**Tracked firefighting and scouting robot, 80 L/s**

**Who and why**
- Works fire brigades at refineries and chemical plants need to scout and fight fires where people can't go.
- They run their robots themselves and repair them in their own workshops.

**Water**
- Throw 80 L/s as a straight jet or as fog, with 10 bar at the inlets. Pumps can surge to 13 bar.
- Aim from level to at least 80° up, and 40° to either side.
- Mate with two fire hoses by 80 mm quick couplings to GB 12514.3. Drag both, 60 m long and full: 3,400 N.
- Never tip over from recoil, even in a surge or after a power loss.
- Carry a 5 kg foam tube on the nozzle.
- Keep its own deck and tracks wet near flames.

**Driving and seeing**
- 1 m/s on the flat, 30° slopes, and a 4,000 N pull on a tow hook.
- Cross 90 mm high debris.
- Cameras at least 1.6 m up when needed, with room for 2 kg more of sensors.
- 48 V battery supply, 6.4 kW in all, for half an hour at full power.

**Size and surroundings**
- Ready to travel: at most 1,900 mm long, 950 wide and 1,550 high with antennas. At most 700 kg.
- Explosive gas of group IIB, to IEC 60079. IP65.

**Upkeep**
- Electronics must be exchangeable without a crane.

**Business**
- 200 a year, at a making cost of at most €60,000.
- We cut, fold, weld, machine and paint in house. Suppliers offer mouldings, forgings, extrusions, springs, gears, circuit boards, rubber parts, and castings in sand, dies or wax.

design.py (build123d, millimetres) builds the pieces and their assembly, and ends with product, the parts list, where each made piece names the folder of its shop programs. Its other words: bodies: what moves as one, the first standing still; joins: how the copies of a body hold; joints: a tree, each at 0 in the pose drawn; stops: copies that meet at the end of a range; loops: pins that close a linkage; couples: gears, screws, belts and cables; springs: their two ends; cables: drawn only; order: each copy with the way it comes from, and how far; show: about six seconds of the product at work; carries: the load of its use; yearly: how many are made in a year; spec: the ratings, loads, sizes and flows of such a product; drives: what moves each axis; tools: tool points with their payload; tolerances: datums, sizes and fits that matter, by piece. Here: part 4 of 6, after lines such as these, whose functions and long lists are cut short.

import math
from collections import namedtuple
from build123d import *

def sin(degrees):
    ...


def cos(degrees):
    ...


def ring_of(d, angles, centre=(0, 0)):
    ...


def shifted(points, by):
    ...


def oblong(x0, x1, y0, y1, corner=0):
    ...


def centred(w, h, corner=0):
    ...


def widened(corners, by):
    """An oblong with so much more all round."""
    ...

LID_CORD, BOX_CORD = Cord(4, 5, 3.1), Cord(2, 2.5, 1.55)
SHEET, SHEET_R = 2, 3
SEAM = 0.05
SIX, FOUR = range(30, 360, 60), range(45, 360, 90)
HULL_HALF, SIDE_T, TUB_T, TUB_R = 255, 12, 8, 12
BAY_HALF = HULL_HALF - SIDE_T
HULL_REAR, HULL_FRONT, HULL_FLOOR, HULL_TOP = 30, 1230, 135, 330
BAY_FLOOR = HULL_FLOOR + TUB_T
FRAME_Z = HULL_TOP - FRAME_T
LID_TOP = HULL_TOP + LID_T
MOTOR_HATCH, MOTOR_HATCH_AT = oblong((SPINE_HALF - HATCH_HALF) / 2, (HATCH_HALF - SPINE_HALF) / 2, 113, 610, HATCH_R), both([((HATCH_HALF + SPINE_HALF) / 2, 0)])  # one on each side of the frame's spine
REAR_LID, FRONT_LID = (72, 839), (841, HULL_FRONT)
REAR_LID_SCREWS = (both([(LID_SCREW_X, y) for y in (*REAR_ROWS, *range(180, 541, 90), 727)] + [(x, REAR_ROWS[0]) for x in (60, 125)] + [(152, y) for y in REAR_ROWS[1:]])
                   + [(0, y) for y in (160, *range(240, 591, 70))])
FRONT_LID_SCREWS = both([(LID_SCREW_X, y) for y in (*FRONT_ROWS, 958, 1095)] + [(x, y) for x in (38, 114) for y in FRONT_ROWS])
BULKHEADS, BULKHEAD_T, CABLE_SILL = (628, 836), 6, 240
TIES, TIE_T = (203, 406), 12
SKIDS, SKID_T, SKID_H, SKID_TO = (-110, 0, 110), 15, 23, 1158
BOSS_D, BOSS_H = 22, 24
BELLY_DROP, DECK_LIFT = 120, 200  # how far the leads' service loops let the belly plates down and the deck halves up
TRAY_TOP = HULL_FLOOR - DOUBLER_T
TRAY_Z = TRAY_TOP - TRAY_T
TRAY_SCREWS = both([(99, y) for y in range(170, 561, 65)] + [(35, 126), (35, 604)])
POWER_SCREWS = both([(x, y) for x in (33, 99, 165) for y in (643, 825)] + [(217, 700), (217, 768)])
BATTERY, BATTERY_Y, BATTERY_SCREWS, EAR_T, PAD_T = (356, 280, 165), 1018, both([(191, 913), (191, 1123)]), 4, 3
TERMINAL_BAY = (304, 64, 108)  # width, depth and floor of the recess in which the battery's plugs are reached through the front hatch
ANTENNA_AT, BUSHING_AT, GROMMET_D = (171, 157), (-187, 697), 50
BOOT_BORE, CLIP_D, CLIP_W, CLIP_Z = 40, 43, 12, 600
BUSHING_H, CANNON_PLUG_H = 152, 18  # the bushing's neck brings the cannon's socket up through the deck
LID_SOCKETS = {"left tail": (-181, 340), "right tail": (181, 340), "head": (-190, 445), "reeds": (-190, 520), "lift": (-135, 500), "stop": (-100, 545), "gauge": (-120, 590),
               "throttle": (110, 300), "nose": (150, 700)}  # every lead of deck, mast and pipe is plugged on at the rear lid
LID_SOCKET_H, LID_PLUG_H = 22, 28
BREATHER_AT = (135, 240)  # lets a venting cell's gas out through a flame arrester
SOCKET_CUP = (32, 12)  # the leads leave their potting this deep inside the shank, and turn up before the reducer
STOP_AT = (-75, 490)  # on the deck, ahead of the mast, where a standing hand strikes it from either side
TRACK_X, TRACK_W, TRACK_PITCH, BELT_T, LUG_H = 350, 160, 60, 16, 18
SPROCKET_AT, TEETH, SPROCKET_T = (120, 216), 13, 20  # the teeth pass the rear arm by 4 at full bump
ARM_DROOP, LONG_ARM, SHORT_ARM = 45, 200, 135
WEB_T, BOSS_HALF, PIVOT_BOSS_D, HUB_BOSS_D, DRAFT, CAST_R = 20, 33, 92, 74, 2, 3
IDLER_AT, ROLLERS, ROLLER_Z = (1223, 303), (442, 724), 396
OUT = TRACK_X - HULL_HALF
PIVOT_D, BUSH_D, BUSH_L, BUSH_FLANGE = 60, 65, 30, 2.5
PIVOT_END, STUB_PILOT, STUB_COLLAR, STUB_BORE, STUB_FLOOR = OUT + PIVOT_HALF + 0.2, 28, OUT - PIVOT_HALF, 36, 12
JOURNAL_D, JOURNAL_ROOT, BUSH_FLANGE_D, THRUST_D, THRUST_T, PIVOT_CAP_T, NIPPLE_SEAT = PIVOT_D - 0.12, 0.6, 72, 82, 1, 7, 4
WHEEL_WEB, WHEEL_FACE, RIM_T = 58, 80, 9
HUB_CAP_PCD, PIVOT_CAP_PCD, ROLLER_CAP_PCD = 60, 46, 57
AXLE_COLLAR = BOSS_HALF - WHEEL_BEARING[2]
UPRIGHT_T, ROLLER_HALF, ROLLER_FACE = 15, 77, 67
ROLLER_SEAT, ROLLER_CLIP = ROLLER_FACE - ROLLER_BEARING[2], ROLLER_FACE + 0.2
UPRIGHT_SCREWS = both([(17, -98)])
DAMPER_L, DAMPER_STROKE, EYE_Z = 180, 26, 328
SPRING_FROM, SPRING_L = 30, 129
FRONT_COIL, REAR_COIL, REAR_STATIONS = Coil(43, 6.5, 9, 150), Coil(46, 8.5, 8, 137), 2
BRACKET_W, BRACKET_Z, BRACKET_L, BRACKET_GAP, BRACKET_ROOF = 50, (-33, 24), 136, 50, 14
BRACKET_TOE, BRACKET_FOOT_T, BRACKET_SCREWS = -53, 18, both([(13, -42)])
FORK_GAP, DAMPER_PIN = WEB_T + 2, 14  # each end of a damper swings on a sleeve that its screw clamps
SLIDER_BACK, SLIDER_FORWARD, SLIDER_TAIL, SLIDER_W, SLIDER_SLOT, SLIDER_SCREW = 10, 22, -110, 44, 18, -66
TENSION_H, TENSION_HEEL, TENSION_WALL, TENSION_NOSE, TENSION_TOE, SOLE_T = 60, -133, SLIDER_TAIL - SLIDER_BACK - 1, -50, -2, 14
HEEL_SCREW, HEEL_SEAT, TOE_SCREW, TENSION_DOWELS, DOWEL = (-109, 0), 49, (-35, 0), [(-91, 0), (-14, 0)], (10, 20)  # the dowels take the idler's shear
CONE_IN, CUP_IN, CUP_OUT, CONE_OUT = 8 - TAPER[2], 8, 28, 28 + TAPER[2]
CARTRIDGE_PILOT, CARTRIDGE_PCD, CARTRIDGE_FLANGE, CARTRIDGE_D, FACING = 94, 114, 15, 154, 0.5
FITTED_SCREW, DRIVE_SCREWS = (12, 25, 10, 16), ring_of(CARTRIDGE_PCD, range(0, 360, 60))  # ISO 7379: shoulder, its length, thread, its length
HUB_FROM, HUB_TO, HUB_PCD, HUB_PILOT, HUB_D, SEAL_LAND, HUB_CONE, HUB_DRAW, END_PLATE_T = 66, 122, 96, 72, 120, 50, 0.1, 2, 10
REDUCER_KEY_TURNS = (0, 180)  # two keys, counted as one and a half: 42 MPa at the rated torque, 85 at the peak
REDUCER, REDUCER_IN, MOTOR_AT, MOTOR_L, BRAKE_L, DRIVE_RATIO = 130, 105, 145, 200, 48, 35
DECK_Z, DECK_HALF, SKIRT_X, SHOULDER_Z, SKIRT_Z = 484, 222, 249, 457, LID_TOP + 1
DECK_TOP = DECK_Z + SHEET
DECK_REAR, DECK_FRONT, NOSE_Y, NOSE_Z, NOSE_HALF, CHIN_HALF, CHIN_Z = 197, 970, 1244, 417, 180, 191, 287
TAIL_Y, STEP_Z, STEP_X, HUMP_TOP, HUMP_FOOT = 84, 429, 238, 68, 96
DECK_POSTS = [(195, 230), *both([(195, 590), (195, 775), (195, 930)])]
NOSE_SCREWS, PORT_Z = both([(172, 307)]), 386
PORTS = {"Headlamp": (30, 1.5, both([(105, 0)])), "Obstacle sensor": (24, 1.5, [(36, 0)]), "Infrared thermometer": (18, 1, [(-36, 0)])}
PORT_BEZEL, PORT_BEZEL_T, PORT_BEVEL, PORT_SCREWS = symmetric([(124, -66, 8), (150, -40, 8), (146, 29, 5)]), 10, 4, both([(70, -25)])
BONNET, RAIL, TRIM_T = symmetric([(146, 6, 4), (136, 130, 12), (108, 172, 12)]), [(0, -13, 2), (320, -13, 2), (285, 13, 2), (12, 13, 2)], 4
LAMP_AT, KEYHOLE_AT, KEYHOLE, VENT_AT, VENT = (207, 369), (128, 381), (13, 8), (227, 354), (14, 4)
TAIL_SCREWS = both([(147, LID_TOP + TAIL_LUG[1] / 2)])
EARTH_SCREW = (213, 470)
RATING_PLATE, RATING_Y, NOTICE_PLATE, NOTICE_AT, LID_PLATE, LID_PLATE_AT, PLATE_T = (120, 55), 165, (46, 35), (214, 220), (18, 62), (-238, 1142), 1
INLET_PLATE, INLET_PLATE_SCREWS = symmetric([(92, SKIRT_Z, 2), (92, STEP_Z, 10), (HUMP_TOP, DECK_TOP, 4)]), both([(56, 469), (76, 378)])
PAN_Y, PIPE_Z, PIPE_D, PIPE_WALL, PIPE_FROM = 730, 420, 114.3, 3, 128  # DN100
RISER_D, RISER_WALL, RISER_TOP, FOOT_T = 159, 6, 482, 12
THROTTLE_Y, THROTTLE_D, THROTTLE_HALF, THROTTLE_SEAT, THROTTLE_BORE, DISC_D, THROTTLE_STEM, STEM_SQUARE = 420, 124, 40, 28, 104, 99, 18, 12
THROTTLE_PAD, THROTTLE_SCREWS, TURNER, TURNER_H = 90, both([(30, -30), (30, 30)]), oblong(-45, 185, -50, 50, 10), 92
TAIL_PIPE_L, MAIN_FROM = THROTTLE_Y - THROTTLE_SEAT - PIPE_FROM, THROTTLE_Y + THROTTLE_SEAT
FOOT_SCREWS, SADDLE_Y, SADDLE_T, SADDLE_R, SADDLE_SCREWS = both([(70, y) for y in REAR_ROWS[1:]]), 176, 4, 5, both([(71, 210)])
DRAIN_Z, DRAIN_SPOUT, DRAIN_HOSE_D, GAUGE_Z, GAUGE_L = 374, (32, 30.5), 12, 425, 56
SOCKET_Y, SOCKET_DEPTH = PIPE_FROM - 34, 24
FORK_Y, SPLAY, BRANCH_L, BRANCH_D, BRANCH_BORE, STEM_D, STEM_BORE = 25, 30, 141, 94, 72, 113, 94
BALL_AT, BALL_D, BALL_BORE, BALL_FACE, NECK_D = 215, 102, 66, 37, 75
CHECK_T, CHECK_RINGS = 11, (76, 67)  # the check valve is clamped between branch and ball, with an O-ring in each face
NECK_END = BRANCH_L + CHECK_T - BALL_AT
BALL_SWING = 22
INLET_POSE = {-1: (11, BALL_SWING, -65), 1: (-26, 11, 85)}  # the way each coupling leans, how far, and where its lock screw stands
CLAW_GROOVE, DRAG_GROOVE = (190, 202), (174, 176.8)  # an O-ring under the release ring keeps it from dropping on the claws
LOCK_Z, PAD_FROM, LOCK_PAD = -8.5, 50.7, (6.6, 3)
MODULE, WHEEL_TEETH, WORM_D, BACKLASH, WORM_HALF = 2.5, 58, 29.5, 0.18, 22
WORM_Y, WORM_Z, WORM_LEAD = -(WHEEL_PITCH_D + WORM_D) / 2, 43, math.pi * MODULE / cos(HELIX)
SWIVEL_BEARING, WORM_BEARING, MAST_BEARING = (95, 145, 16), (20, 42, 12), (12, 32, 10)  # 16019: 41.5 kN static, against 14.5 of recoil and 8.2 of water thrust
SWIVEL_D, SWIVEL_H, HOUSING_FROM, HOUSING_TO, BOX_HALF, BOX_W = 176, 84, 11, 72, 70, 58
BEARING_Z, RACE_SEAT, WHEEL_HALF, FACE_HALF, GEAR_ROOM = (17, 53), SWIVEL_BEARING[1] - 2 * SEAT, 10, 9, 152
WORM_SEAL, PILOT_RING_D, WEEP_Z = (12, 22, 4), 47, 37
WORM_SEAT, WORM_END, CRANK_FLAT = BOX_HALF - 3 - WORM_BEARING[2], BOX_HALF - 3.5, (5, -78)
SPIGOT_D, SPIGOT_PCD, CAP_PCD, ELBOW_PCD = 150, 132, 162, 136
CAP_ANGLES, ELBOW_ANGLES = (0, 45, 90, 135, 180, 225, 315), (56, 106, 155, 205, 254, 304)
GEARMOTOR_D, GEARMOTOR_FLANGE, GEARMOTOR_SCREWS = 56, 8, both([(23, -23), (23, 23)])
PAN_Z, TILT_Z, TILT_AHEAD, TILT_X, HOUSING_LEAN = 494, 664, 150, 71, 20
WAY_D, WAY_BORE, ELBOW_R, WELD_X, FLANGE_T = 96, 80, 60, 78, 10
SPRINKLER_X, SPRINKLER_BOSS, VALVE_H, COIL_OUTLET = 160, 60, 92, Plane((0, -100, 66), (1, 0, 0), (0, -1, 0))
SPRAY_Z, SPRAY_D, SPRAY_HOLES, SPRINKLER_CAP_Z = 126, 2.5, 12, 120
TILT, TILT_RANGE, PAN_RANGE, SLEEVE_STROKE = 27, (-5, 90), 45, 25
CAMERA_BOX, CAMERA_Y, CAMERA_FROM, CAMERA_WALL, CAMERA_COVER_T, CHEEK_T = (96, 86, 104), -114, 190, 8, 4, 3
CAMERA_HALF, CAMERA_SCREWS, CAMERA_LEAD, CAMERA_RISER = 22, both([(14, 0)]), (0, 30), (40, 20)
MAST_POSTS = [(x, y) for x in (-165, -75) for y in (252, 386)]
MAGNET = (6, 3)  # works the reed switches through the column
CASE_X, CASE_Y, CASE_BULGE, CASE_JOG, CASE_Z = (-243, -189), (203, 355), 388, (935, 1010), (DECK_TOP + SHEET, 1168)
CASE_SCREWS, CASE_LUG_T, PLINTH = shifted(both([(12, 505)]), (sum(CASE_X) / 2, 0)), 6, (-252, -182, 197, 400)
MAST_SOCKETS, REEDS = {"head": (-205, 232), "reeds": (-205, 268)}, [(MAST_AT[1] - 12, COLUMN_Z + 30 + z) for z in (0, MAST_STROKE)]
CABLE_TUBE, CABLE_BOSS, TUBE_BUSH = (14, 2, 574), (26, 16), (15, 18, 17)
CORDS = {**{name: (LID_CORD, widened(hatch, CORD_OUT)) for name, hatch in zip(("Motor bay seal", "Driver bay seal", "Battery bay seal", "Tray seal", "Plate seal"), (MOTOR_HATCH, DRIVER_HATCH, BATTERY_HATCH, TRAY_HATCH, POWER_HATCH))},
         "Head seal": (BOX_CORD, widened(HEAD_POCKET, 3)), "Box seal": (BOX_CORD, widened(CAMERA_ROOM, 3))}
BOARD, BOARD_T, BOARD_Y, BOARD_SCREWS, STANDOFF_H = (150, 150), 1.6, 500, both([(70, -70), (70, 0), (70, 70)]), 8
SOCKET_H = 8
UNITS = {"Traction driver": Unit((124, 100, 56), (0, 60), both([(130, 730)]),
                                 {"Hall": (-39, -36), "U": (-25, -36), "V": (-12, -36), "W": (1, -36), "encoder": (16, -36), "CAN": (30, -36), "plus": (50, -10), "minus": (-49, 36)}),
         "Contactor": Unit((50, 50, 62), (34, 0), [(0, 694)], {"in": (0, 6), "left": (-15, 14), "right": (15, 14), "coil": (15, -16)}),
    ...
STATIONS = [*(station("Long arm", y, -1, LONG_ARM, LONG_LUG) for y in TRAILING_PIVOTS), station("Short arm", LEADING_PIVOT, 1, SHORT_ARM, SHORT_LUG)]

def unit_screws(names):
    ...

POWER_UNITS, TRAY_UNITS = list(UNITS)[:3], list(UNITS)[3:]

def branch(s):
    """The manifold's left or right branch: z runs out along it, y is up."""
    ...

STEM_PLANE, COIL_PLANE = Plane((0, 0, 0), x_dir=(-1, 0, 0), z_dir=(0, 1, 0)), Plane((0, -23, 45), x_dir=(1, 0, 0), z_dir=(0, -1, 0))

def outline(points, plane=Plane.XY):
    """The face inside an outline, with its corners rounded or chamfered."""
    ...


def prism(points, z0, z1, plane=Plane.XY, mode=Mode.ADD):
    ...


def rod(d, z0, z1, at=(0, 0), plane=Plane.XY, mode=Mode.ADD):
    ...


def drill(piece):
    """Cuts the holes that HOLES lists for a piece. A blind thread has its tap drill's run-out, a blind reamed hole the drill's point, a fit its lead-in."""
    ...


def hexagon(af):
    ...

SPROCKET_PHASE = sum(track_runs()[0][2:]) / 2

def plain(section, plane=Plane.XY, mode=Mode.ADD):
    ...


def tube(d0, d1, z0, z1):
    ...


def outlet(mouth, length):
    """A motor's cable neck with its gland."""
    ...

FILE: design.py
def make_throttle_disc():
    with BuildPart() as p:
        rod(THROTTLE_STEM - 0.06, -71.9, THROTTLE_PAD)
        prism(centred(STEM_SQUARE - 0.05, STEM_SQUARE - 0.05, -1), THROTTLE_PAD, THROTTLE_PAD + 20)
        plain([(0, -7), (30, -7), (DISC_D, -1.5), (DISC_D, 1.5), (30, 7), (0, 7)], Plane.YZ)
    return p.part


def make_throttle_actuator():
    with BuildPart() as p:
        prism(TURNER, 0, TURNER_H)
        outlet(Plane((TURNER[0][0] - 24, 0, 20), (0, 0, 1), (-1, 0, 0)), 25)
        rod(30, 0, 40, mode=Mode.SUBTRACT)
        drill("Throttle actuator")
    return p.part


def make_throttle_drive():
    with BuildPart() as p:
        rod(29.94, 0.1, 39.9)
        prism(centred(STEM_SQUARE, STEM_SQUARE), 0, 22, mode=Mode.SUBTRACT)
    return p.part


def make_drain_valve():
    with BuildPart() as p:
        rod(20.955, -10, 0)
        prism(hexagon(27), 0, 42)
        rod(DRAIN_HOSE_D, -DRAIN_SPOUT[0], 0, (0, DRAIN_SPOUT[1]), Plane.YZ)
    return p.part


def make_pressure_transmitter():
    with BuildPart() as p:
        prism(hexagon(22), 0, 10)
        plain([(0, -9), (13.157, -9), (13.157, 5), (21, 5), (21, GAUGE_L, -2), (0, GAUGE_L)])
    return p.part


def make_worm_seal():
    with BuildPart() as p:
        tube(WORM_SEAL[0] - 0.04, WORM_SEAL[1], 0, WORM_SEAL[2])
    return p.part


def make_grease_nipple():
    with BuildPart() as p:
        prism(hexagon(7), 0, 3)
        plain([(0, -5), (6, -5), (6, 3), (4.5, 5), (6.5, 7.5), (4, 10), (0, 10)])
    return p.part


def make_flush_nipple():
    with BuildPart() as p:
        rod(6, -5, 0)
        prism(hexagon(7), 0, 3)
        plain([(0, 1), (2, 1), (5, 3), (0, 3)], mode=Mode.SUBTRACT)
    return p.part


def make_weep_valve():
    with BuildPart() as p:
        rod(6, -5, 0)
        prism(hexagon(8), 0, 6)
    return p.part


def make_battery():
    with BuildPart() as p:
        prism(centred(*BATTERY[:2], 8), 0, BATTERY[2])
        prism(shifted(centred(TERMINAL_BAY[0], 2 * TERMINAL_BAY[1]), (0, -BATTERY[1] / 2)), TERMINAL_BAY[2], BATTERY[2], mode=Mode.SUBTRACT)
        ears = BOSS_H - PAD_T
        prism(centred(406, 250, 6), ears, ears + EAR_T)
        for at in shifted(BATTERY_SCREWS, (0, -BATTERY_Y)):
            rod(9, ears, ears + EAR_T, at, mode=Mode.SUBTRACT)
    return p.part


def make_unit(name):
    """A cased electric unit with two ears, and its keyed sockets on top."""
    (w, l, h), ear, _, sockets = UNITS[name]
    with BuildPart() as p:
        prism(centred(w, l, 3), 0, h)
        prism(centred(*(2 * e + 12 if e else 20 for e in ear), 3), 0, 3)
        for at in sockets.values():
            prism(shifted([(-6, -6), (6, -6), (6, 6, -2), (-6, 6, -2)], at), h, h + SOCKET_H)
        for s in (-1, 1):
            rod(4.5, 0, 3, (s * ear[0], s * ear[1]), mode=Mode.SUBTRACT)
    return p.part


def make_lid_socket():
    with BuildPart() as p:
        prism(hexagon(30), 0, 10)
        plain([(0, -12), (25, -12), (25, 5), (22, 5), (22, LID_SOCKET_H, -0.6), (0, LID_SOCKET_H)])
    return p.part


def make_lid_plug():
    with BuildPart() as p:
        plain([(22, -10), (27, -10), (27, 14), (20, LID_PLUG_H), (0, LID_PLUG_H), (0, 0), (22, 0)])
    return p.part


def make_breather():
    with BuildPart() as p:
        prism(hexagon(32), 0, 16)
        rod(25, -12, 0)
    return p.part


def make_line_bushing():
    with BuildPart() as p:
        prism(hexagon(36), 0, 12)
        plain([(0, -12), (25, -12), (25, BUSHING_H - 30), (38, BUSHING_H - 30), (38, BUSHING_H - 12), (36, BUSHING_H - 12), (36, BUSHING_H, -1), (0, BUSHING_H)])
    return p.part


def make_cannon_plug():
    with BuildPart() as p:
        plain([(36, -10), (42, -10), (42, CANNON_PLUG_H, -1), (0, CANNON_PLUG_H), (0, 0), (36, 0)])
    return p.part


def make_conduit_gland():
    with BuildPart() as p:
        prism(hexagon(22), 0, 8)
        plain([(0, -6), (12, -6), (12, 4), (21, 4), (21, 20, -1), (0, 20)])
        rod(7, -6, 12, mode=Mode.SUBTRACT)
    return p.part


def make_deck_grommet():
    with BuildPart() as p:
        plain([(44, -4), (53, -4), (53, -SHEET), (GROMMET_D, -SHEET), (GROMMET_D, 0), (66, 0), (66, 4, -2), (44, 4)])
    return p.part


def make_cable_boot():
    with BuildPart() as p:
        tube(BOOT_BORE, CLIP_D, CANNON_PLUG_H, CLIP_Z + CLIP_W + 2 - LID_TOP - BUSHING_H)
    return p.part


def make_hose_clip():
    with BuildPart() as p:
        tube(CLIP_D, CLIP_D + 1.6, 0, CLIP_W)
        rod(10, -10, 10, (CLIP_D / 2 + 5.2, CLIP_W / 2), Plane.XZ)
        prism(shifted(hexagon(7), (CLIP_D / 2 + 5.2, CLIP_W / 2)), 10, 16, Plane.XZ)
    return p.part


def make_case_grommet():
    with BuildPart() as p:
        plain([(4, -1.5), (10, -1.5), (10, 0), (8, 0), (8, SHEET), (11, SHEET), (11, SHEET + 1.5), (4, SHEET + 1.5)])
    return p.part


def make_mast_socket():
    with BuildPart() as p:
        prism(hexagon(19), 0, 4)
        rod(16, -14, 0)
        rod(12, 4, 13)
    return p.part


def make_mast_plug():
    with BuildPart() as p:
        plain([(12, 0), (14.5, 0), (14.5, 30), (10, 42), (0, 42), (0, 8), (12, 8)])
    return p.part


def make_tube_bush():
    with BuildPart() as p:
        bore, outside, length = TUBE_BUSH
        plain([(bore, 1 - length), (outside, 1 - length, -0.5), (outside, 0), (outside + 6, 0), (outside + 6, 1), (bore, 1, -0.5)])
    return p.part


def make_weld_stud():
    with BuildPart() as p:
        plain([(0, 0), (8, 0), (8, 16, -0.8), (0, 16)])
    return p.part


def make_clinch_nut():
    with BuildPart() as p:
        plain([(4, -0.9), (5.4, -0.9), (5.4, 0), (7.9, 0), (7.9, 2), (4, 2)])
    return p.part


def make_key_switch():
    with BuildPart() as p:
        plain([(0, -45), (20, -45), (20, -16), (22, -16), (22, 0), (30, 0), (30, 9, -1), (19, 9), (19, 14, -1), (0, 14)])
        prism(centred(2, 9), 4, 14, mode=Mode.SUBTRACT)
    return p.part


def make_key_switch_nut():
    with BuildPart() as p:
        tube(22, 29, 0, 5)
    return p.part


def make_tow_hook():
    with BuildPart() as p:
        plain([(0, -23), (20, -23), (20, 0), (58, 0), (58, 8, -2), (30, 8), (24, 30), (0, 30)])
        bow = Plane((0, -6, 58), (0, 0, -1), (1, 0, 0))
        revolve(Face(Wire.make_circle(10, Plane(bow.from_local_coords((31 * cos(50), 31 * sin(50), 0)), z_dir=bow.y_dir * cos(50) - bow.x_dir * sin(50)))), Axis(bow.origin, (-1, 0, 0)), 265)
        prism([(20, 36), (23, 37), (14, 86), (11, 85)], -5, 5, Plane.YZ)  # safety latch
    return p.part


def make_charging_socket():
    with BuildPart() as p:
        plain([(0, SOCKET_CUP[1] - TUB_T), (SOCKET_CUP[0], SOCKET_CUP[1] - TUB_T), (SOCKET_CUP[0], -TUB_T), (40, -TUB_T),
               (40, 0), (66, 0), (66, 6), (54, 6), (54, 18), (62, 18), (62, 46, -3), (12, 46), (12, 52), (0, 52)])
    return p.part


def make_stop_button():
    with BuildPart() as p:
        plain([(0, -48), (21, -48), (21, -20), (22, -20), (22, 0), (30, 0), (30, 10), (20, 10), (20, 16), (40, 16), (40, 28, 6), (0, 28)])
    return p.part


def make_stop_button_nut():
    with BuildPart() as p:
        tube(22, 30, 0, 6)
    return p.part


def antenna(height, coils):
    plain([(0, -14), (16, -14), (16, 0), (50, 0), (50, 24), (30, 48), (30, 98, -3), (11, 98), (8, 165), (3.5, 170), (3, height), (0, height)])
    for z in coils:
        rod(10, z, z + 52)
    rod(6, height - 8, height + 2)


def make_video_antenna():
    with BuildPart() as p:
        antenna(820, (230, 545))
    return p.part


def make_control_antenna():
    with BuildPart() as p:
        antenna(950, (420,))
    return p.part


def make_lamp_base():
    with BuildPart() as p:
        rod(16, -14, 0)
        rod(26, 0, 20)
        plain([(0, -34), (50, -34), (50, 32), (0, 32)], Plane((0, 0, 38), (1, 0, 0), (0, 1, 0)))
    return p.part


def make_lamp_dome():
    with BuildPart() as p:
        plain([(0, 0), (50, 0), (48, 42, 22), (0, 42)])
    return p.part


def probe(thread, head, proud, lens, length=30):
    plain([(0, -length), (thread, -length), (thread, 0), (head, 0), (head, proud, -1), (lens, proud), (lens - 3, proud - 2), (0, proud - 2)])


def make_headlamp():
    with BuildPart() as p:
        probe(30, 46, 4, 36)
    return p.part


def make_obstacle_sensor():
    with BuildPart() as p:
        probe(24, 38, 18, 26)
    return p.part


def make_infrared_thermometer():
    with BuildPart() as p:
        probe(18, 32, 10, 12)
    return p.part


def make_gas_probe():
    with BuildPart() as p:
        probe(12, 18, 10, 9, 24)
    return p.part


def make_microphone():
    with BuildPart() as p:
        probe(12, 18, 12, 11, 24)
    return p.part


def make_camera():
    with BuildPart() as p:
        prism(centred(2 * CAMERA_HALF, 2 * CAMERA_HALF, 3), 0, 52)
        plain([(0, 52), (36, 52), (36, 64), (28, 64), (24, 61), (0, 61)])
        drill("Camera")
    return p.part


def make_window():
    with BuildPart() as p:
        rod(56.4, 0, 6)
    return p.part


def make_magnet():
    with BuildPart() as p:
        rod(MAGNET[0], 0, MAGNET[1])
    return p.part


def make_standoff():
    with BuildPart() as p:
        prism(hexagon(5.5), 0, STANDOFF_H)
        rod(3, -5, 0)
        rod(3, 2, STANDOFF_H, mode=Mode.SUBTRACT)
    return p.part


# ---------------------------------------------------------------- standard parts
HEAD_D = {3: 5.5, 4: 7, 5: 8.5, 6: 10, 8: 13, 10: 16, 12: 18, 16: 24}


def make_screw(kind, d, length):
    with BuildPart() as p:
        rod(d, -length, 0)
        top = {"Cap": d, "Button": 0.55 * d}.get(kind, 0)
        if kind == "Cap":
            rod(HEAD_D[d], 0, d)
        elif kind == "Button":
            plain([(0, 0), (1.8 * d, 0), (1.8 * d, 0.15 * d), (d, top), (0, top)])
        elif kind == "Sunk":
            plain([(0, -0.62 * d), (d, -0.62 * d), (2.24 * d, 0), (0, 0)])
        if kind == "Hex":
            prism(hexagon(HEAD_D[d]), 0, 0.65 * d)
        else:
            prism(hexagon(0.6 * d), top - 0.5 * d, top, mode=Mode.SUBTRACT)
    return p.part


def make_fitted_screw():
    shoulder, length, thread, tip = FITTED_SCREW
    with BuildPart() as p:
        plain([(0, -length - tip), (thread, -length - tip), (thread, -length), (shoulder - 0.04, -length, -0.3), (shoulder - 0.04, 0), (18, 0), (18, 9, -0.8), (0, 9)])
        prism(hexagon(6), 4, 9, mode=Mode.SUBTRACT)
    return p.part


def make_nut(d, af, h):
    with BuildPart() as p:
        prism(hexagon(af), 0, h)
        rod(d, 0, h, mode=Mode.SUBTRACT)
    return p.part


def make_dome_nut():
    with BuildPart() as p:
        prism(hexagon(18), 0, 9.6)
        plain([(0, 9), (17.1, 9), (17.1, 24, 8.3), (0, 24)])
        rod(12, 0, 14.4, mode=Mode.SUBTRACT)
    return p.part


def make_slotted_nut(d, outside, h):
    with BuildPart() as p:
        plain([(d, 0), (outside, 0, -2.5), (outside, h), (d, h)])
        with PolarLocations(outside / 2, 4):
            Box(4, 5, 3 * h, mode=Mode.SUBTRACT)
    return p.part


def make_bearing_ring(size, inner, balls=None):
    d, outside, w = size
    between = d + 0.32 * (outside - d)
    with BuildPart() as p:
        plain([(d, 0, -0.3), (between, 0), (between, w), (d, w, -0.3)] if inner else [(between + 0.06, 0), (outside, 0, -0.3), (outside, w, -0.3), (between + 0.06, w)])
        if balls:
            over, half = (balls[0], balls[1] / 2) if inner else (balls[0] + 0.06, balls[1] / 2 + 0.05)
            plain([(between, w / 2 - half), (over, w / 2 - half), (over, w / 2 + half), (between, w / 2 + half)], mode=Mode.ADD if inner else Mode.SUBTRACT)
    return p.part


def make_o_ring(bore, cord):
    with BuildPart() as p:
        Torus((bore + cord) / 2, cord / 2)
    return p.part


def make_cord(seal):
    """Slightly stretched, it hugs its groove's inner wall and stays there while the lid is handled."""
    cord, line = CORDS[seal]
    path = outline(widened(line, (cord.d - cord.width) / 2)).outer_wire()
    with BuildPart() as p:
        with BuildSketch(Plane(path @ 0, z_dir=path % 0)):
            Circle(cord.d / 2)
        sweep(path=path)
    return p.part


def make_washer(bore, outside, t):
    with BuildPart() as p:
        tube(bore, outside, 0, t)
    return p.part


def make_dowel():
    with BuildPart() as p:
        plain([(0, 0), (DOWEL[0], 0, -0.6), (*DOWEL, -0.6), (0, DOWEL[1])])
    return p.part


def make_circlip(bore, outside, t):
    with BuildPart() as p:
        tube(bore, outside, 0, t)
        prism(oblong(-outside, 0, -1.5, 1.5), 0, t, mode=Mode.SUBTRACT)
    return p.part


def make_key(key):
    with BuildPart() as p:
        with BuildSketch(Plane((key.floor, 0, key.middle), (0, 0, 1), (1, 0, 0))):
            SlotOverall(key.length, key.w + 0.02)  # tight in its P9 seat
        extrude(amount=key.h)
    return p.part


# ---------------------------------------------------------------- where each copy goes, in the order of assembly
# Every screw goes in with medium threadlocker. Pipe threads, the rear wall's fittings, the screws and dowels in the hull's sides and the reducers' flanges are bedded in anaerobic sealant
PLACES, BODIES, JOINS, JOINTS, STOPS, LOOPS, COUPLES, SPRINGS, DRIVES, ORDER = {}, {"hull": []}, [], [], [], [], [], [], [], []
BENCH = [ORDER]
HERE, FLIP = Location(), Rot(180, 0, 0)
UP, DOWN = (0, 0, 1), (0, 0, -1)
SIDES = {-1: "left", 1: "right"}


def point(frame, at=(0, 0, 0)):
    return [round(v, 4) for v in (frame * Pos(*at)).position]


def heading(frame, way=UP):
    return [round(v, 6) for v in (frame * Pos(*way)).position - frame.position]


def facing(origin, z_dir, x_dir=None):
    return Plane(origin, x_dir=x_dir, z_dir=z_dir).location


def flank(s, at, x=HULL_HALF):
    """On the left or right side: z outward, y up."""
    return facing((s * x, *at), (s, 0, 0), (0, s, 0))


def astern(y, at=(0, 0)):
    return facing((at[0], y, at[1]), (0, -1, 0), (1, 0, 0))


def ahead(y, at=(0, 0)):
    return facing((at[0], y, at[1]), (0, 1, 0), (-1, 0, 0))


def lift(z):
    return Pos(0, 0, z)


def copy(piece, place, body="hull"):
    PLACES.setdefault(piece, []).append(place)
    name = f"{piece}-{len(PLACES[piece])}"
    BODIES.setdefault(body, []).append(name)
    return name


def step(names, frame=HERE, way=UP, travel=150, **how):
    BENCH[-1].append({"put": names, **(how if "path" in how or "in_place" in how else {"from": heading(frame, way), "travel": travel, **how})} if BENCH[-1] else {"put": names})


def put(piece, place=HERE, body="hull", way=UP, travel=150, **how):
    """One copy, which comes in along its own z unless way says otherwise."""
    name = copy(piece, place, body)
    step([name], place, way, travel, **how)
    return name


def several(piece, frame, points, z=0, body="hull", travel=80, **how):
    names = [copy(piece, frame * Pos(*p, z), body) for p in points]
    step(names, frame, UP, travel, **how)
    return names


def begin():
    """Starts a group on the bench."""
    BENCH.append([])


def finish(group, frame=HERE, way=UP, travel=200, **how):
    steps = BENCH.pop()
    BENCH[-1].append({"group": group, "steps": steps})
    step(["@" + group], frame, way, travel, **how)


def join(how, first, *others):
    JOINS.extend([first, other, how] for other in others)
    return first


def joint(name, on, frame, kind="hinge", **more):
    JOINTS.append({"name": name, "type": kind, "on": on, "moves": name, "at": point(frame), "axis": heading(frame), **more})


def bearing(name, place, inner_body, outer_body, way=UP):
    rings = [copy(name + " inner", place, inner_body), copy(name + " outer", place, outer_body)]
    step(rings, place, way)
    return rings


def lay_cord(seal, face, body="hull", way=UP):
    """A cord in the groove that is sunk along the face's z."""
    put(seal, face * lift(CORDS[seal][0].depth / 2), body, way)


def fit_hull():
    tub = put("Hull tub")
    for boss in several("Floor boss", HERE, BATTERY_SCREWS, BAY_FLOOR, travel=220):
        join("weld", boss, tub)  # MAG fillet welds throughout the hull
    join("weld", tub, *several("Nose spacer", ahead(HULL_FRONT), NOSE_SCREWS))
    doublers = [join("weld", put(name, lift(TRAY_TOP), way=DOWN), tub) for name in ("Tray doubler", "Power doubler")]
    for x in SKIDS:
        join("weld", put("Skid", flank(1, (0, HULL_FLOOR), x - SKID_T / 2), way=(0, -1, 0)), tub, doublers[1])
    webs = [join("weld", put("Hull tie", ahead(y), way=(0, 1, 0), travel=220), tub, doublers[0]) for y in TIES]
    sides = [join("weld", put("Hull side", flank(1, (0, 0), x), way=(0, 0, s)), tub) for s, x in ((-1, -HULL_HALF), (1, BAY_HALF))]
    webs += [join("weld", put("Bulkhead", ahead(y), way=(0, 1, 0), travel=220), tub, *sides) for y in BULKHEADS]
    join("weld", put("Hull frame", lift(FRAME_Z)), tub, *sides, *webs)


def fit_brackets(s):
    for st in STATIONS:
        put("Damper bracket", flank(s, st.eye))
        several("Cap screw M10x30", flank(s, st.eye), BRACKET_SCREWS, BRACKET_FOOT_T, travel=150)
    for number, st in enumerate(STATIONS, 1):
        begin()
        put("Pivot stub", flank(s, st.pivot))
        put("O-ring 25x2", flank(s, st.pivot) * lift(-4.6), way=DOWN)
        finish(f"{SIDES[s]} stub {number}", flank(s, st.pivot))
        put("Slotted nut KM5", flank(s, st.pivot, BAY_HALF) * FLIP, travel=40)


def sprocket_frame(s):
    return flank(1, SPROCKET_AT, s * HULL_HALF) * Rot(0, 0, SPROCKET_PHASE) * (HERE if s > 0 else FLIP)


def fit_drive(s):
    axis, sprocket, rotor = flank(s, SPROCKET_AT), f"{SIDES[s]} sprocket", f"{SIDES[s]} rotor"
    turning = sprocket_frame(s)
    box = facing((s * HULL_HALF, *SPROCKET_AT), (s, 0, 0), (0, 1, 0))
    motor = facing((s * (HULL_HALF - REDUCER_IN), SPROCKET_AT[0] + MOTOR_AT, SPROCKET_AT[1]), (0, 1, 0), UP)
    begin()
    reducer = [copy("Reducer housing", box), copy("Reducer input", motor, rotor), copy("Reducer output", turning, sprocket)]
    step(reducer)
    unit = [copy("Traction stator", motor), copy("Traction rotor", motor, rotor)]
    step(unit, motor)
    several("Cap screw M8x25", motor, ring_of(145, FOUR), 12)
    step([copy("Traction brake", motor * lift(MOTOR_L)), copy("Traction encoder", motor * lift(MOTOR_L + BRAKE_L))], motor)
    several("Cap screw M6x60", motor, ring_of(112, (0, 120, 240)), MOTOR_L + BRAKE_L)
    finish(f"{SIDES[s]} drive", path=[[-s * 2, 0, 0], [0, 0, 23], [-s * 33, 0, 0], [0, 68, 0], [0, 0, 260]])

    begin()
    cartridge = put("Bearing cartridge", axis)
    seats = (axis * lift(CUP_OUT), axis * lift(CUP_IN) * FLIP)
    join("press", cartridge, *(put("Taper cup", seat) for seat in seats))
    begin()
    shaft = put("Drive shaft", turning, sprocket)
    join("press", shaft, put("Taper cone", seats[0], sprocket, DOWN, 200))
    finish(f"{SIDES[s]} shaft", axis)
    join("press", shaft, put("Taper cone", seats[1], sprocket))
    put("Slotted nut KM8", axis * lift(CONE_IN) * FLIP, sprocket)
    join("press", cartridge, put("Shaft seal", axis * lift(51)))
    put("O-ring 90x2", axis * lift(-6), way=DOWN)
    join("press", shaft, *(put("Reducer key", turning * Rot(0, 0, turn), sprocket, (1, 0, 0)) for turn in REDUCER_KEY_TURNS), put("Hub key", turning, sprocket, (1, 0, 0)))
    finish(f"{SIDES[s]} cartridge", axis)
    several("Fitted screw", axis, DRIVE_SCREWS, CARTRIDGE_FLANGE)

    put("Sprocket hub", turning, sprocket)
    joint(sprocket, "hull", flank(1, SPROCKET_AT, s * (HULL_HALF + 18)))
    joint(rotor, "hull", motor * lift(MOTOR_L / 2))
    COUPLES.append({"follows": rotor, "drive": sprocket, "ratio": s * DRIVE_RATIO, "between": reducer[1:], "unit": True})
    # 9.55 N m x 35 x 0.9 at 3000 rpm, 1.1 m/s; for ten seconds the driver gives twice that, up to the reducer's 600. A 35 degree slope asks 240 N m, two full hoses 250, a pull of 4 kN 285; the brake holds 800
    DRIVES.append({"joint": sprocket, "by": unit, "rated": 301, "peak": 600, "speed": 514, "brake": True})


def fit_hub(s, at, carrier, on, body):
    """A live axle in two sealed bearings."""
    hub = flank(s, at, TRACK_X)
    put("Wheel axle", hub, body)
    for end in (hub, hub * FLIP):
        join("press", carrier, bearing("Wheel bearing", end * lift(AXLE_COLLAR), body, on)[1])
    joint(body, on, flank(1, at, s * TRACK_X))
    return hub


def fit_wheel(piece, end, body, capped=False):
    wheel = put(piece, end, body)
    put("Slotted nut KM5", end * lift(WHEEL_WEB), body)
    if capped:
        put("Hub cap", end * lift(WHEEL_WEB), body)
        several("Cap screw M5x20", end, ring_of(HUB_CAP_PCD, FOUR), WHEEL_WEB + 13, body)
    return wheel

def fit_station(s, number, st):
    arm, wheel, barrel, rod_ = (f"{SIDES[s]} {what} {number}" for what in ("arm", "wheel", "damper", "damper eye"))
    pivot, x = flank(s, st.pivot, TRACK_X), s * TRACK_X
    frame = facing((x, *st.pivot), (st.heading, 0, 0), (0, st.heading * cos(ARM_DROOP), -sin(ARM_DROOP)))
    joint(arm, "hull", frame, range=[0, round(st.swing, 2)])
    strut = facing((x, *st.lug), (0, st.eye[0] - st.lug[0], st.eye[1] - st.lug[1]), (s, 0, 0))
    begin()
    damper = [copy("Damper body", strut, barrel), copy("Damper rod", strut, rod_)]
    step(damper)
    put("Bump stop", strut * lift(SPRING_FROM + SPRING_L - 10), rod_)
    spring = put("Rear spring" if number <= REAR_STATIONS else "Suspension spring", strut * lift(SPRING_FROM))
    put("Damper eye", strut, rod_)
    put("Eye sleeve", flank(s, st.eye, TRACK_X - BRACKET_GAP / 2))
    finish(barrel, path=[[60 * v for v in heading(strut, DOWN)], [s * 150, 0, 0]])
    put("Cap screw M10x70", flank(s, st.eye) * lift(BRACKET_L - 10))
    begin()
    carrier = put(st.arm, frame, arm)
    join("press", carrier, *(put("Pivot bush", end * lift(BOSS_HALF), arm) for end in (pivot, pivot * FLIP)))
    for end in (pivot, pivot * FLIP):
        put("O-ring 72x3", end * lift(BOSS_HALF + BUSH_FLANGE / 2 + 0.05), arm)
    hub = fit_hub(s, st.wheel, carrier, arm, wheel)
    inner = fit_wheel("Road wheel", hub * FLIP, wheel)
    put("Fork sleeve", flank(s, st.lug, TRACK_X - FORK_GAP / 2), barrel)
    finish(arm, pivot, turn={"at": point(frame), "axis": heading(frame), "angle": -14 if st.heading < 0 else -26})  # slid on hanging, then swung up into the fork
    cap = flank(s, st.pivot) * lift(PIVOT_END + THRUST_T)
    put("Thrust plate", cap * lift(-THRUST_T))
    put("Pivot cap", cap)
    several("Sunk screw M5x16", cap, ring_of(PIVOT_CAP_PCD, FOUR), PIVOT_CAP_T)
    put("Flush nipple", cap * lift(NIPPLE_SEAT))
    put("Cap screw M10x40", flank(s, st.lug, TRACK_X + 18), barrel)
    joint(rod_, "hull", flank(1, st.eye, x))
    joint(barrel, rod_, strut * lift(96), "slide", range=[0, DAMPER_STROKE])
    STOPS.extend({"joint": barrel, "at": at, "between": damper} for at in (0, DAMPER_STROKE))
    LOOPS.append({"between": [barrel, arm], "at": point(strut), "axis": [1, 0, 0]})
    SPRINGS.append({"copy": spring, "from": [barrel, point(strut * lift(SPRING_FROM))], "to": [rod_, point(strut * lift(SPRING_FROM + SPRING_L))]})
    return wheel, inner


def fit_idler(s):
    block, body = facing((s * HULL_HALF, *IDLER_AT), (s, 0, 0), (0, 1, 0)), f"{SIDES[s]} idler"
    join("press", f"Hull side-{1 + (s > 0)}", *several("Dowel", block, TENSION_DOWELS, -DOWEL[1] / 2))
    put("Tension block", block)
    several("Cap screw M12x60", block, [HEEL_SCREW], HEEL_SEAT, travel=150)
    several("Sunk screw M12x25", block, [TOE_SCREW], SOLE_T, travel=150)
    begin()
    hub = fit_hub(s, IDLER_AT, put("Idler slider", block * lift(OUT)), "hull", body)
    inner = fit_wheel("Idler wheel", hub * FLIP, body)
    finish(body, block, (1, 0, 0))
    push = block * Pos(0, 0, OUT) * Rot(0, -90, 0)
    put("Set screw M10x50", push * lift(50 - SLIDER_TAIL), path=[[0, -24, 0], [0, 0, 150]])
    put("Thin nut M10", push * lift(-TENSION_HEEL), path=[[0, -28, 0], [0, 0, 150]])
    several("Slider washer", block, [(SLIDER_SCREW, 0)], OUT + WEB_T / 2)
    several("Hex screw M16x45", block, [(SLIDER_SCREW, 0)], OUT + WEB_T / 2 + 5)
    return body, inner


def fit_upright(s, y):
    hub = flank(s, (y, ROLLER_Z), TRACK_X)
    put("Roller upright", hub * lift(-OUT), way=(0, 1, 0))
    several("Cap screw M10x25", hub, UPRIGHT_SCREWS, UPRIGHT_T - OUT)
    put("Roller axle", hub)
    return hub


def fit_track(s):
    """The sprocket and both rollers are hung between the track's guide lugs and slide on with it, before the outer wheels."""
    hubs = {f"{SIDES[s]} roller {number}": fit_upright(s, y) for number, y in enumerate(ROLLERS, 1)}
    turning, drive = sprocket_frame(s), f"{SIDES[s]} sprocket"
    begin()
    sprocket, rollers = copy("Sprocket", turning * lift(OUT - SPROCKET_T / 2), drive), {body: copy("Roller", hub, body) for body, hub in hubs.items()}
    step([sprocket, *rollers.values()])
    for body, hub in hubs.items():
        for end in (hub, hub * FLIP):
            join("press", rollers[body], bearing("Roller bearing", end * lift(ROLLER_SEAT), "hull", body)[1])
    track = put("Track", flank(1, (0, 0), s * TRACK_X), in_place="wound")
    finish(f"{SIDES[s]} track", way=(s, 0, 0))
    several("Cap screw M10x30", turning, ring_of(HUB_PCD, SIX), OUT + SPROCKET_T / 2, drive)  # with these out, the track rolls free of its brake for towing
    put("End plate", turning * lift(HUB_TO), drive)
    put("Hex screw M16x45", turning * lift(HUB_TO + END_PLATE_T), drive)
    for (body, hub), y in zip(hubs.items(), ROLLERS):
        put("Circlip 25", hub * lift(ROLLER_CLIP + 0.05))
        put("Roller cap", hub * lift(ROLLER_FACE), body)
        several("Cap screw M4x16", hub, ring_of(ROLLER_CAP_PCD, FOUR), ROLLER_FACE + 7, body)
        joint(body, "hull", flank(1, (y, ROLLER_Z), s * TRACK_X))
    return track, sprocket, rollers.items()


def fit_running_gear(s):
    idler = fit_idler(s)
    wheels = [fit_station(s, number, st) for number, st in enumerate(STATIONS, 1)]
    fit_drive(s)
    track, sprocket, rollers = fit_track(s)
    for (body, _), st in zip(wheels, STATIONS):
        fit_wheel("Road wheel", flank(s, st.wheel, TRACK_X), body, True)
    fit_wheel("Idler wheel", flank(s, IDLER_AT, TRACK_X), idler[0], True)
    COUPLES.extend({"follows": body, "drive": f"{SIDES[s]} sprocket", "between": [wheel, sprocket], "belt": track} for body, wheel in [idler, *wheels, *rollers])


def fit_in_rear_wall(piece, at, nut, turn=0):
    put(piece, astern(HULL_REAR, at) * Rot(0, 0, turn))
    put(nut, ahead(HULL_REAR + TUB_T, at), path=[[0, 110, 0], [52 - at[0], 0, 0], [0, 0, 200]])  # between the frame's spine and the right drive


def fit_belly():
    """Last of all, on trestles: every lead hangs out of its hatch on a service loop, and is plugged on while the plate waits under the hull."""
    for plate, seal, screws, names in (("Electronics tray", "Tray seal", TRAY_SCREWS, TRAY_UNITS), ("Power plate", "Plate seal", POWER_SCREWS, POWER_UNITS)):
        begin()
        put(plate, lift(TRAY_Z))
        lay_cord(seal, lift(TRAY_TOP - LID_CORD.depth))
        for name in names:
            several(name, HERE, UNITS[name].places, TRAY_TOP)
        several("Button screw M4x8", HERE, unit_screws(names), TRAY_TOP + 3)
        if names is TRAY_UNITS:
            board = Pos(0, BOARD_Y, TRAY_TOP + STANDOFF_H)
            several("Standoff", board, BOARD_SCREWS, -STANDOFF_H)
            put("Control board", board)
            several("Cap screw M3x6", board, BOARD_SCREWS, BOARD_T)
        finish(plate.lower(), way=DOWN, travel=BELLY_DROP)
        several("Sunk screw M8x20", lift(TRAY_Z) * Rot(0, 180, 0), screws, travel=40)


def fit_bays():
    join("glue", put("Battery pad", Pos(0, BATTERY_Y, BAY_FLOOR), travel=340), "Hull tub-1")
    put("Battery", Pos(0, BATTERY_Y, BAY_FLOOR + PAD_T), travel=340)
    several("Cap screw M8x12", HERE, BATTERY_SCREWS, BAY_FLOOR + BOSS_H + EAR_T)
    for name, (y0, y1), seals, screws, studs in (("Rear lid", REAR_LID, [*(("Motor bay seal", x) for x, _ in MOTOR_HATCH_AT), ("Driver bay seal", 0)], REAR_LID_SCREWS, SADDLE_SCREWS),
                                                 ("Front lid", FRONT_LID, [("Battery bay seal", 0)], FRONT_LID_SCREWS, [])):
        begin()
        lid = put(name, lift(HULL_TOP))
        join("weld", lid, *several("Deck post", HERE, [p for p in DECK_POSTS + MAST_POSTS if y0 < p[1] < y1], LID_TOP), *(put("Weld stud", Pos(*p, LID_TOP)) for p in studs))
        if y0 < TAIL_Y:
            join("weld", lid, *(put("Tail lug", ahead(TAIL_Y - SEAM, at), way=(0, 1, 0)) for at in TAIL_SCREWS))
        for seal, x in seals:
            lay_cord(seal, Pos(x, 0, HULL_TOP), way=DOWN)
        finish(name.lower())
        several("Cap screw M10x25", HERE, screws, LID_TOP)
    join("glue", put("Lid plate", Pos(*LID_PLATE_AT, LID_TOP)), lid)
    join("glue", put("Notice plate", astern(HULL_REAR, NOTICE_AT)), "Hull tub-1")
    several("Lid socket", HERE, LID_SOCKETS.values(), LID_TOP)  # their leads are drawn to the open belly hatches
    put("Breather", Pos(*BREATHER_AT, LID_TOP))
    put("Line bushing", Pos(*BUSHING_AT, LID_TOP))


def fit_pipe():
    begin()  # TIG welded; the socket is tacked with its manifold screwed home and level
    riser = put("Riser", Pos(0, PAN_Y, LID_TOP + FOOT_T))
    pipe = join("weld", put("Main pipe", ahead(MAIN_FROM, (0, PIPE_Z)), way=DOWN), riser)  # welded all round and inspected while the riser is still open below
    join("weld", put("Riser foot", lift(LID_TOP), way=DOWN), riser)  # sealed all round from inside, through the open top; the outer fillet stops beside the pipe
    join("weld", put("Riser flange", Pos(0, PAN_Y, RISER_TOP)), riser)
    stem = flank(1, (THROTTLE_Y, PIPE_Z), 0)
    valve = [copy("Throttle body", stem), copy("Throttle disc", stem, "throttle")]
    step(valve, way=(0, -1, 0))
    tail = put("Tail pipe", ahead(PIPE_FROM, (0, PIPE_Z)), way=DOWN)
    join("weld", valve[0], pipe, tail)
    join("weld", tail, put("Pipe socket", ahead(SOCKET_Y, (0, PIPE_Z)), way=DOWN), put("Pipe saddle", way=DOWN))
    actuator = [copy("Throttle actuator", stem * lift(THROTTLE_PAD)), copy("Throttle drive", stem * lift(THROTTLE_PAD), "throttle")]
    step(actuator, stem)
    several("Cap screw M6x60", stem, THROTTLE_SCREWS, THROTTLE_PAD + 52, travel=120)
    joint("throttle", "hull", stem, range=[0, 90])
    DRIVES.append({"joint": "throttle", "by": actuator, "rated": 50, "peak": 50, "speed": 12})
    put("Drain valve", ahead(PAN_Y + RISER_D / 2, (0, DRAIN_Z)))
    put("Pressure transmitter", flank(-1, (PAN_Y, GAUGE_Z), RISER_D / 2))
    finish("pipe")
    several("Cap screw M10x35", HERE, FOOT_SCREWS, LID_TOP + FOOT_T)
    several("Nut M8", HERE, SADDLE_SCREWS, LID_TOP + SADDLE_T)


def fit_deck():
    """Each half is wired on the bench. It hangs above the lid while its plugs go on, and is lifted as far to take them off."""
    several("Lid plug", HERE, LID_SOCKETS.values(), LID_TOP + LID_SOCKET_H, travel=30)
    begin()  # TIG welded and ground flush
    deck = put("Rear deck")
    hump = join("weld", put("Pipe hump", way=(0, -1, 0)), deck)
    steps = [join("weld", put(name, way=(0, -1, 0)), deck, hump) for name in ("Left step", "Right step")]
    begin()
    wall = join("weld", put("Tail wall", astern(TAIL_Y - SEAM)), hump, *steps)
    join("press", wall, *several("Clinch nut", ahead(TAIL_Y - SEAM), INLET_PLATE_SCREWS))
    finish("tail wall", way=(0, -1, 0))
    begin()
    plinth = join("weld", put("Mast plinth"), deck)
    join("press", plinth, put("Clinch nut", flank(1, EARTH_SCREW, PLINTH[0]), travel=30))
    finish("plinth")
    put("Button screw M4x6", flank(-1, EARTH_SCREW, SHEET - PLINTH[0]))
    join("glue", put("Rating plate", Pos(0, RATING_Y, DECK_TOP)), hump)
    for y, way in ((PLINTH[2] + SHEET, UP), (PLINTH[3], DOWN)):
        join("weld", put("Plinth gusset", astern(y), way=way), plinth)
    for y in (CASE_Y[0] + CASE_LUG_T, CASE_Y[1]):
        join("weld", put("Case lug", astern(y, (sum(CASE_X) / 2, CASE_Z[0])), way=(0, 1, 0)), plinth)
    for s in SIDES:
        shoulder = facing((s * (DECK_HALF + SKIRT_X) / 2, 404, (DECK_Z + SHOULDER_Z) / 2), (1, 0, s), (0, 1, 0))
        join("weld", put("Deck rail", shoulder * lift(SHEET if s > 0 else -SHEET - TRIM_T), way=(0, 0, s)), deck)
    for s, whip in ((-1, "Video antenna"), (1, "Control antenna")):
        foot, lamp = Pos(s * ANTENNA_AT[0], ANTENNA_AT[1], STEP_Z + SHEET), astern(TAIL_Y - SEAM - SHEET, (s * LAMP_AT[0], LAMP_AT[1]))
        put(whip, foot)
        step([copy("Lamp base", lamp), copy("Lamp dome", lamp * Pos(0, 32, 38) * Rot(-90, 0, 0))], lamp)
        for stud in (foot, lamp):
            put("Thin nut M16", stud * FLIP * lift(SHEET), travel=25)
    put("Stop button", Pos(*STOP_AT, DECK_TOP))
    put("Stop button nut", Pos(*STOP_AT, DECK_Z) * FLIP, travel=60)
    for at in MAST_SOCKETS.values():
        put("Mast socket", Pos(*at, CASE_Z[0]))
        put("Thin nut M16", Pos(*at, DECK_Z) * FLIP, travel=25)
    finish("rear deck", path=[[0, -2, 0], [0, 0, DECK_LIFT]])
    put("Deck grommet", Pos(*BUSHING_AT, DECK_TOP))
    several("Button screw M4x8", astern(TAIL_Y - SEAM - SHEET), TAIL_SCREWS)
    put("Inlet plate", astern(TAIL_Y - SEAM - SHEET))
    several("Button screw M4x8", astern(TAIL_Y - SEAM - SHEET), INLET_PLATE_SCREWS, SHEET)

    begin()
    deck = put("Front deck")
    rib = join("weld", put("Deck rib", astern(DECK_FRONT), way=DOWN), deck)
    nose = join("weld", put("Nose", way=(0, 1, 0)), deck, rib)
    join("weld", put("Bonnet", facing((0, NOSE_Y, NOSE_Z), (0, DECK_Z - NOSE_Z, NOSE_Y - DECK_FRONT), (-1, 0, 0)) * lift(SHEET)), nose)
    ports = ahead(NOSE_Y + SHEET, (0, PORT_Z))
    put("Port bezel", ports)
    several("Button screw M4x6", ports * Rot(0, 180, 0), PORT_SCREWS, SHEET, travel=30)
    for name, (_, _, points) in PORTS.items():
        several(name, ports, points, PORT_BEZEL_T)
    finish("front deck", travel=DECK_LIFT)
    several("Button screw M6x12", ahead(NOSE_Y + SHEET), NOSE_SCREWS)
    several("Button screw M6x12", HERE, DECK_POSTS, DECK_TOP)


def inlet_frames(s):
    """At an inlet's ball: along the manifold's branch, and along the drooping coupling."""
    ball = Pos(0, FORK_Y, PIPE_Z) * branch(s).location * lift(BALL_AT)
    return ball, ball * Rot(0, 0, INLET_POSE[s][0]) * Rot(INLET_POSE[s][1], 0, INLET_POSE[s][2])


def fit_inlets():
    put("O-ring 98x3", astern(SOCKET_Y + SOCKET_DEPTH + 1.15, (0, PIPE_Z)))
    put("Manifold", Pos(0, FORK_Y, PIPE_Z), way=(0, -1, 0))
    for s in SIDES:
        (ball, mouth), inlet, droop = inlet_frames(s), f"{SIDES[s]} inlet", INLET_POSE[s][1]
        valve, leaning = ball * lift(NECK_END) * FLIP, ball * Rot(0, 0, INLET_POSE[s][0]) * Rot(0, 90, 0)
        begin()
        put("Check valve", valve)
        for bore, z, way in zip(CHECK_RINGS, (CHECK_T - BOX_CORD.depth / 2, BOX_CORD.depth / 2), (UP, DOWN)):
            put(f"O-ring {bore}x2", valve * lift(z), way=way)
        finish(f"{SIDES[s]} check valve", ball)
        put("Inlet collar", ball)
        begin()
        neck = put("Inlet ball", ball)
        nut = copy("Ball nut", mouth, inlet)
        step([nut], ball, DOWN, turn={"at": point(ball), "axis": heading(leaning), "angle": -droop})
        finish(inlet, ball)  # the ball is screwed home by the slots in its mouth before the socket shuts it in
        put("O-ring 101x3", mouth, inlet)
        put("Ball socket", mouth, inlet)
        lock = mouth * Pos(0, PAD_FROM, LOCK_Z) * Rot(-90, 0, 0)
        pad = put("Lock pad", lock, inlet)
        put("Hex screw M8x10", lock * lift(LOCK_PAD[1] + 10), inlet)
        put("O-ring 76x3", mouth * lift(77.85), inlet)
        begin()
        release, travel = f"{SIDES[s]} release ring", CLAW_GROOVE[1] - CLAW_GROOVE[0]
        spigot, drag = put("Hose coupling", mouth, inlet), put("O-ring 81x2", mouth * lift(sum(DRAG_GROOVE) / 2), inlet, DOWN)
        ring, collar = put("Release ring", mouth, release, DOWN), put("Coupling collar", mouth, inlet, DOWN)
        put("Coupling ring", mouth, inlet, DOWN)
        finish(f"{SIDES[s]} coupling", mouth)
        joint(inlet, "hull", leaning, range=[-BALL_SWING - droop, BALL_SWING - droop], holds_by=[pad, neck])
        joint(release, inlet, mouth * lift(170), "slide", range=[0, travel], holds_by=[drag, ring])
        STOPS.extend([{"joint": release, "at": 0, "between": [ring, collar]}, {"joint": release, "at": travel, "between": [ring, spigot]}])


def fit_swivel(name, spigot, housing, spigot_body, housing_body, motor_end, worm_turn=0):
    """Spigot, bearings and wheel; round them the housing with worm and motor. motor_end: the housing's +x or -x."""
    worm_body = name + " worm"
    put("O-ring 98x3", spigot * lift(1.15), spigot_body)
    pipe = put("Swivel spigot", spigot, spigot_body)
    several("Sunk screw M6x20", spigot, ring_of(SPIGOT_PCD, SIX), 10, spigot_body)
    put("O-ring 104x2", spigot * lift(13.65), spigot_body)
    begin()
    case = put("Swivel housing", housing, housing_body)
    join("press", case, bearing("Swivel bearing", spigot * lift(BEARING_Z[0]), spigot_body, housing_body)[1])
    finish(name + " housing", spigot)
    join("press", pipe, put("Wheel key", spigot, spigot_body, path=[[8 * v for v in heading(spigot, (1, 0, 0))], [100 * v for v in heading(spigot)]]))
    wheel = put("Worm wheel", spigot * lift(WORM_Z), spigot_body)
    bearing("Swivel bearing", spigot * lift(BEARING_Z[1]), spigot_body, housing_body)
    put("Circlip 95", spigot * lift(BEARING_Z[1] + SWIVEL_BEARING[2] + 0.05), spigot_body)
    put("O-ring 89x3", spigot * lift(78.1), spigot_body)
    axis = housing * facing((0, WORM_Y, WORM_Z), (motor_end, 0, 0), (0, 1, 0))
    turning = axis * Rot(0, 0, 180 + worm_turn)
    worm = put("Worm", turning, worm_body, travel=170, lead=WORM_LEAD, at=point(axis))
    for end in (axis, axis * FLIP):
        join("press", worm, bearing("Worm bearing", end * lift(WORM_SEAT), worm_body, housing_body)[0])
        put("O-ring 42x2", end * lift(BOX_HALF - BOX_CORD.depth / 2), housing_body)
    begin()
    cover = axis * FLIP * lift(BOX_HALF)
    join("press", put("Worm cover", cover, housing_body), put("Worm seal", cover, housing_body, DOWN))
    finish(name + " worm cover", cover)
    several("Cap screw M4x12", axis * FLIP, GEARMOTOR_SCREWS, BOX_HALF + 6, housing_body)
    motor = [copy("Swivel motor", axis * lift(BOX_HALF) * FLIP, housing_body), copy("Swivel motor shaft", turning * lift(BOX_HALF) * FLIP, worm_body)]
    step(motor, axis)
    several("Cap screw M4x14", axis, GEARMOTOR_SCREWS, BOX_HALF + GEARMOTOR_FLANGE, housing_body)
    put("Swivel cap", housing, housing_body)  # on anaerobic flange sealant
    several("Cap screw M6x18", housing, ring_of(CAP_PCD, CAP_ANGLES), SWIVEL_H - 6.2, housing_body)
    put("O-ring 98x3", housing * lift(SWIVEL_H - 1.15), housing_body)
    put("Grease nipple", housing * astern(WORM_Y - BOX_W / 2, (0, WORM_Z)), housing_body, travel=30)
    put("Weep valve", housing * ahead(SWIVEL_D / 2, (0, WEEP_Z)), housing_body, travel=30)  # lets out old grease, and water that has passed the seal
    joint(worm_body, housing_body, axis)
    COUPLES.append({"follows": worm_body, "drive": name, "ratio": WHEEL_TEETH, "between": [worm, wheel]})
    # 5 N m x 58 x 0.4 at 60 rpm, and the peak at the bridge's 2.9 A. There is no brake but the self-locking worm
    DRIVES.append({"joint": name, "by": motor, "rated": 116, "peak": 134, "speed": 6.2, "brake": True})
    return turning * FLIP


def tilted(angle):
    return facing((TILT_X, PAN_Y + TILT_AHEAD, TILT_Z), (1, 0, 0), (0, -cos(angle), -sin(angle)))


PAN, BEND = Pos(0, PAN_Y, PAN_Z), Pos(0, PAN_Y, TILT_Z)
JET = facing((0, PAN_Y + TILT_AHEAD, TILT_Z), (0, cos(TILT), sin(TILT)), (-1, 0, 0))
VALVE = BEND * Pos(SPRINKLER_X, 0, SPRINKLER_BOSS)
NOZZLE_CAMERA = JET * Pos(0, CAMERA_Y, CAMERA_FROM)


def fit_window(frame, housing, body):
    join("glue", put("Window bezel", frame, body), housing, put("Window", frame * lift(5), body))  # cemented with epoxy, which seals both seats


def fit_cannon():
    joint("pan", "hull", PAN * lift(WORM_Z), range=[-PAN_RANGE, PAN_RANGE])
    joint("tilt", "pan", tilted(TILT) * lift(WORM_Z), range=[a - TILT for a in TILT_RANGE])
    knob = fit_swivel("pan", PAN, PAN, "hull", "pan", 1) * lift(BOX_HALF + 7) * Rot(0, 0, 180)
    put("Hand knob", knob, "pan worm", travel=30)
    put("Set screw M5x16", knob * Pos(0, CRANK_FLAT[0] + 16, 7) * Rot(-90, 0, 0), "pan worm", travel=20)
    begin()
    join("weld", put("Rise elbow", PAN * lift(SWIVEL_H), "pan"), put("Return bend", BEND, "pan", (1, 0, 0)))  # TIG butt weld
    finish("water way")
    several("Cap screw M6x20", PAN, ring_of(ELBOW_PCD, ELBOW_ANGLES), SWIVEL_H + FLANGE_T, "pan")
    begin()
    put("Outlet elbow", JET, "tilt")
    fit_swivel("tilt", tilted(TILT), tilted(HOUSING_LEAN), "tilt", "pan", -1, (TILT - HOUSING_LEAN) * WHEEL_TEETH)
    finish("tilt swivel", path=[[-2, 0, 0], [0, 300, 100]])
    several("Cap screw M6x20", tilted(0), ring_of(ELBOW_PCD, ELBOW_ANGLES), SWIVEL_H + FLANGE_T, "pan")
    step([copy("Sprinkler valve", VALVE, "pan"), copy("Valve coil", VALVE * COIL_PLANE.location, "pan")])
    put("Sprinkler body", VALVE * lift(VALVE_H), "pan")
    put("Sprinkler cap", VALVE * lift(VALVE_H + SPRINKLER_CAP_Z), "pan")
    plug = [copy(name, Pos(*BUSHING_AT, LID_TOP + BUSHING_H)) for name in ("Cannon plug", "Cable boot")]
    step(plug)
    join("clamp", put("Hose clip", Pos(*BUSHING_AT, CLIP_Z) * Rot(0, 0, 180), travel=30), plug[1])
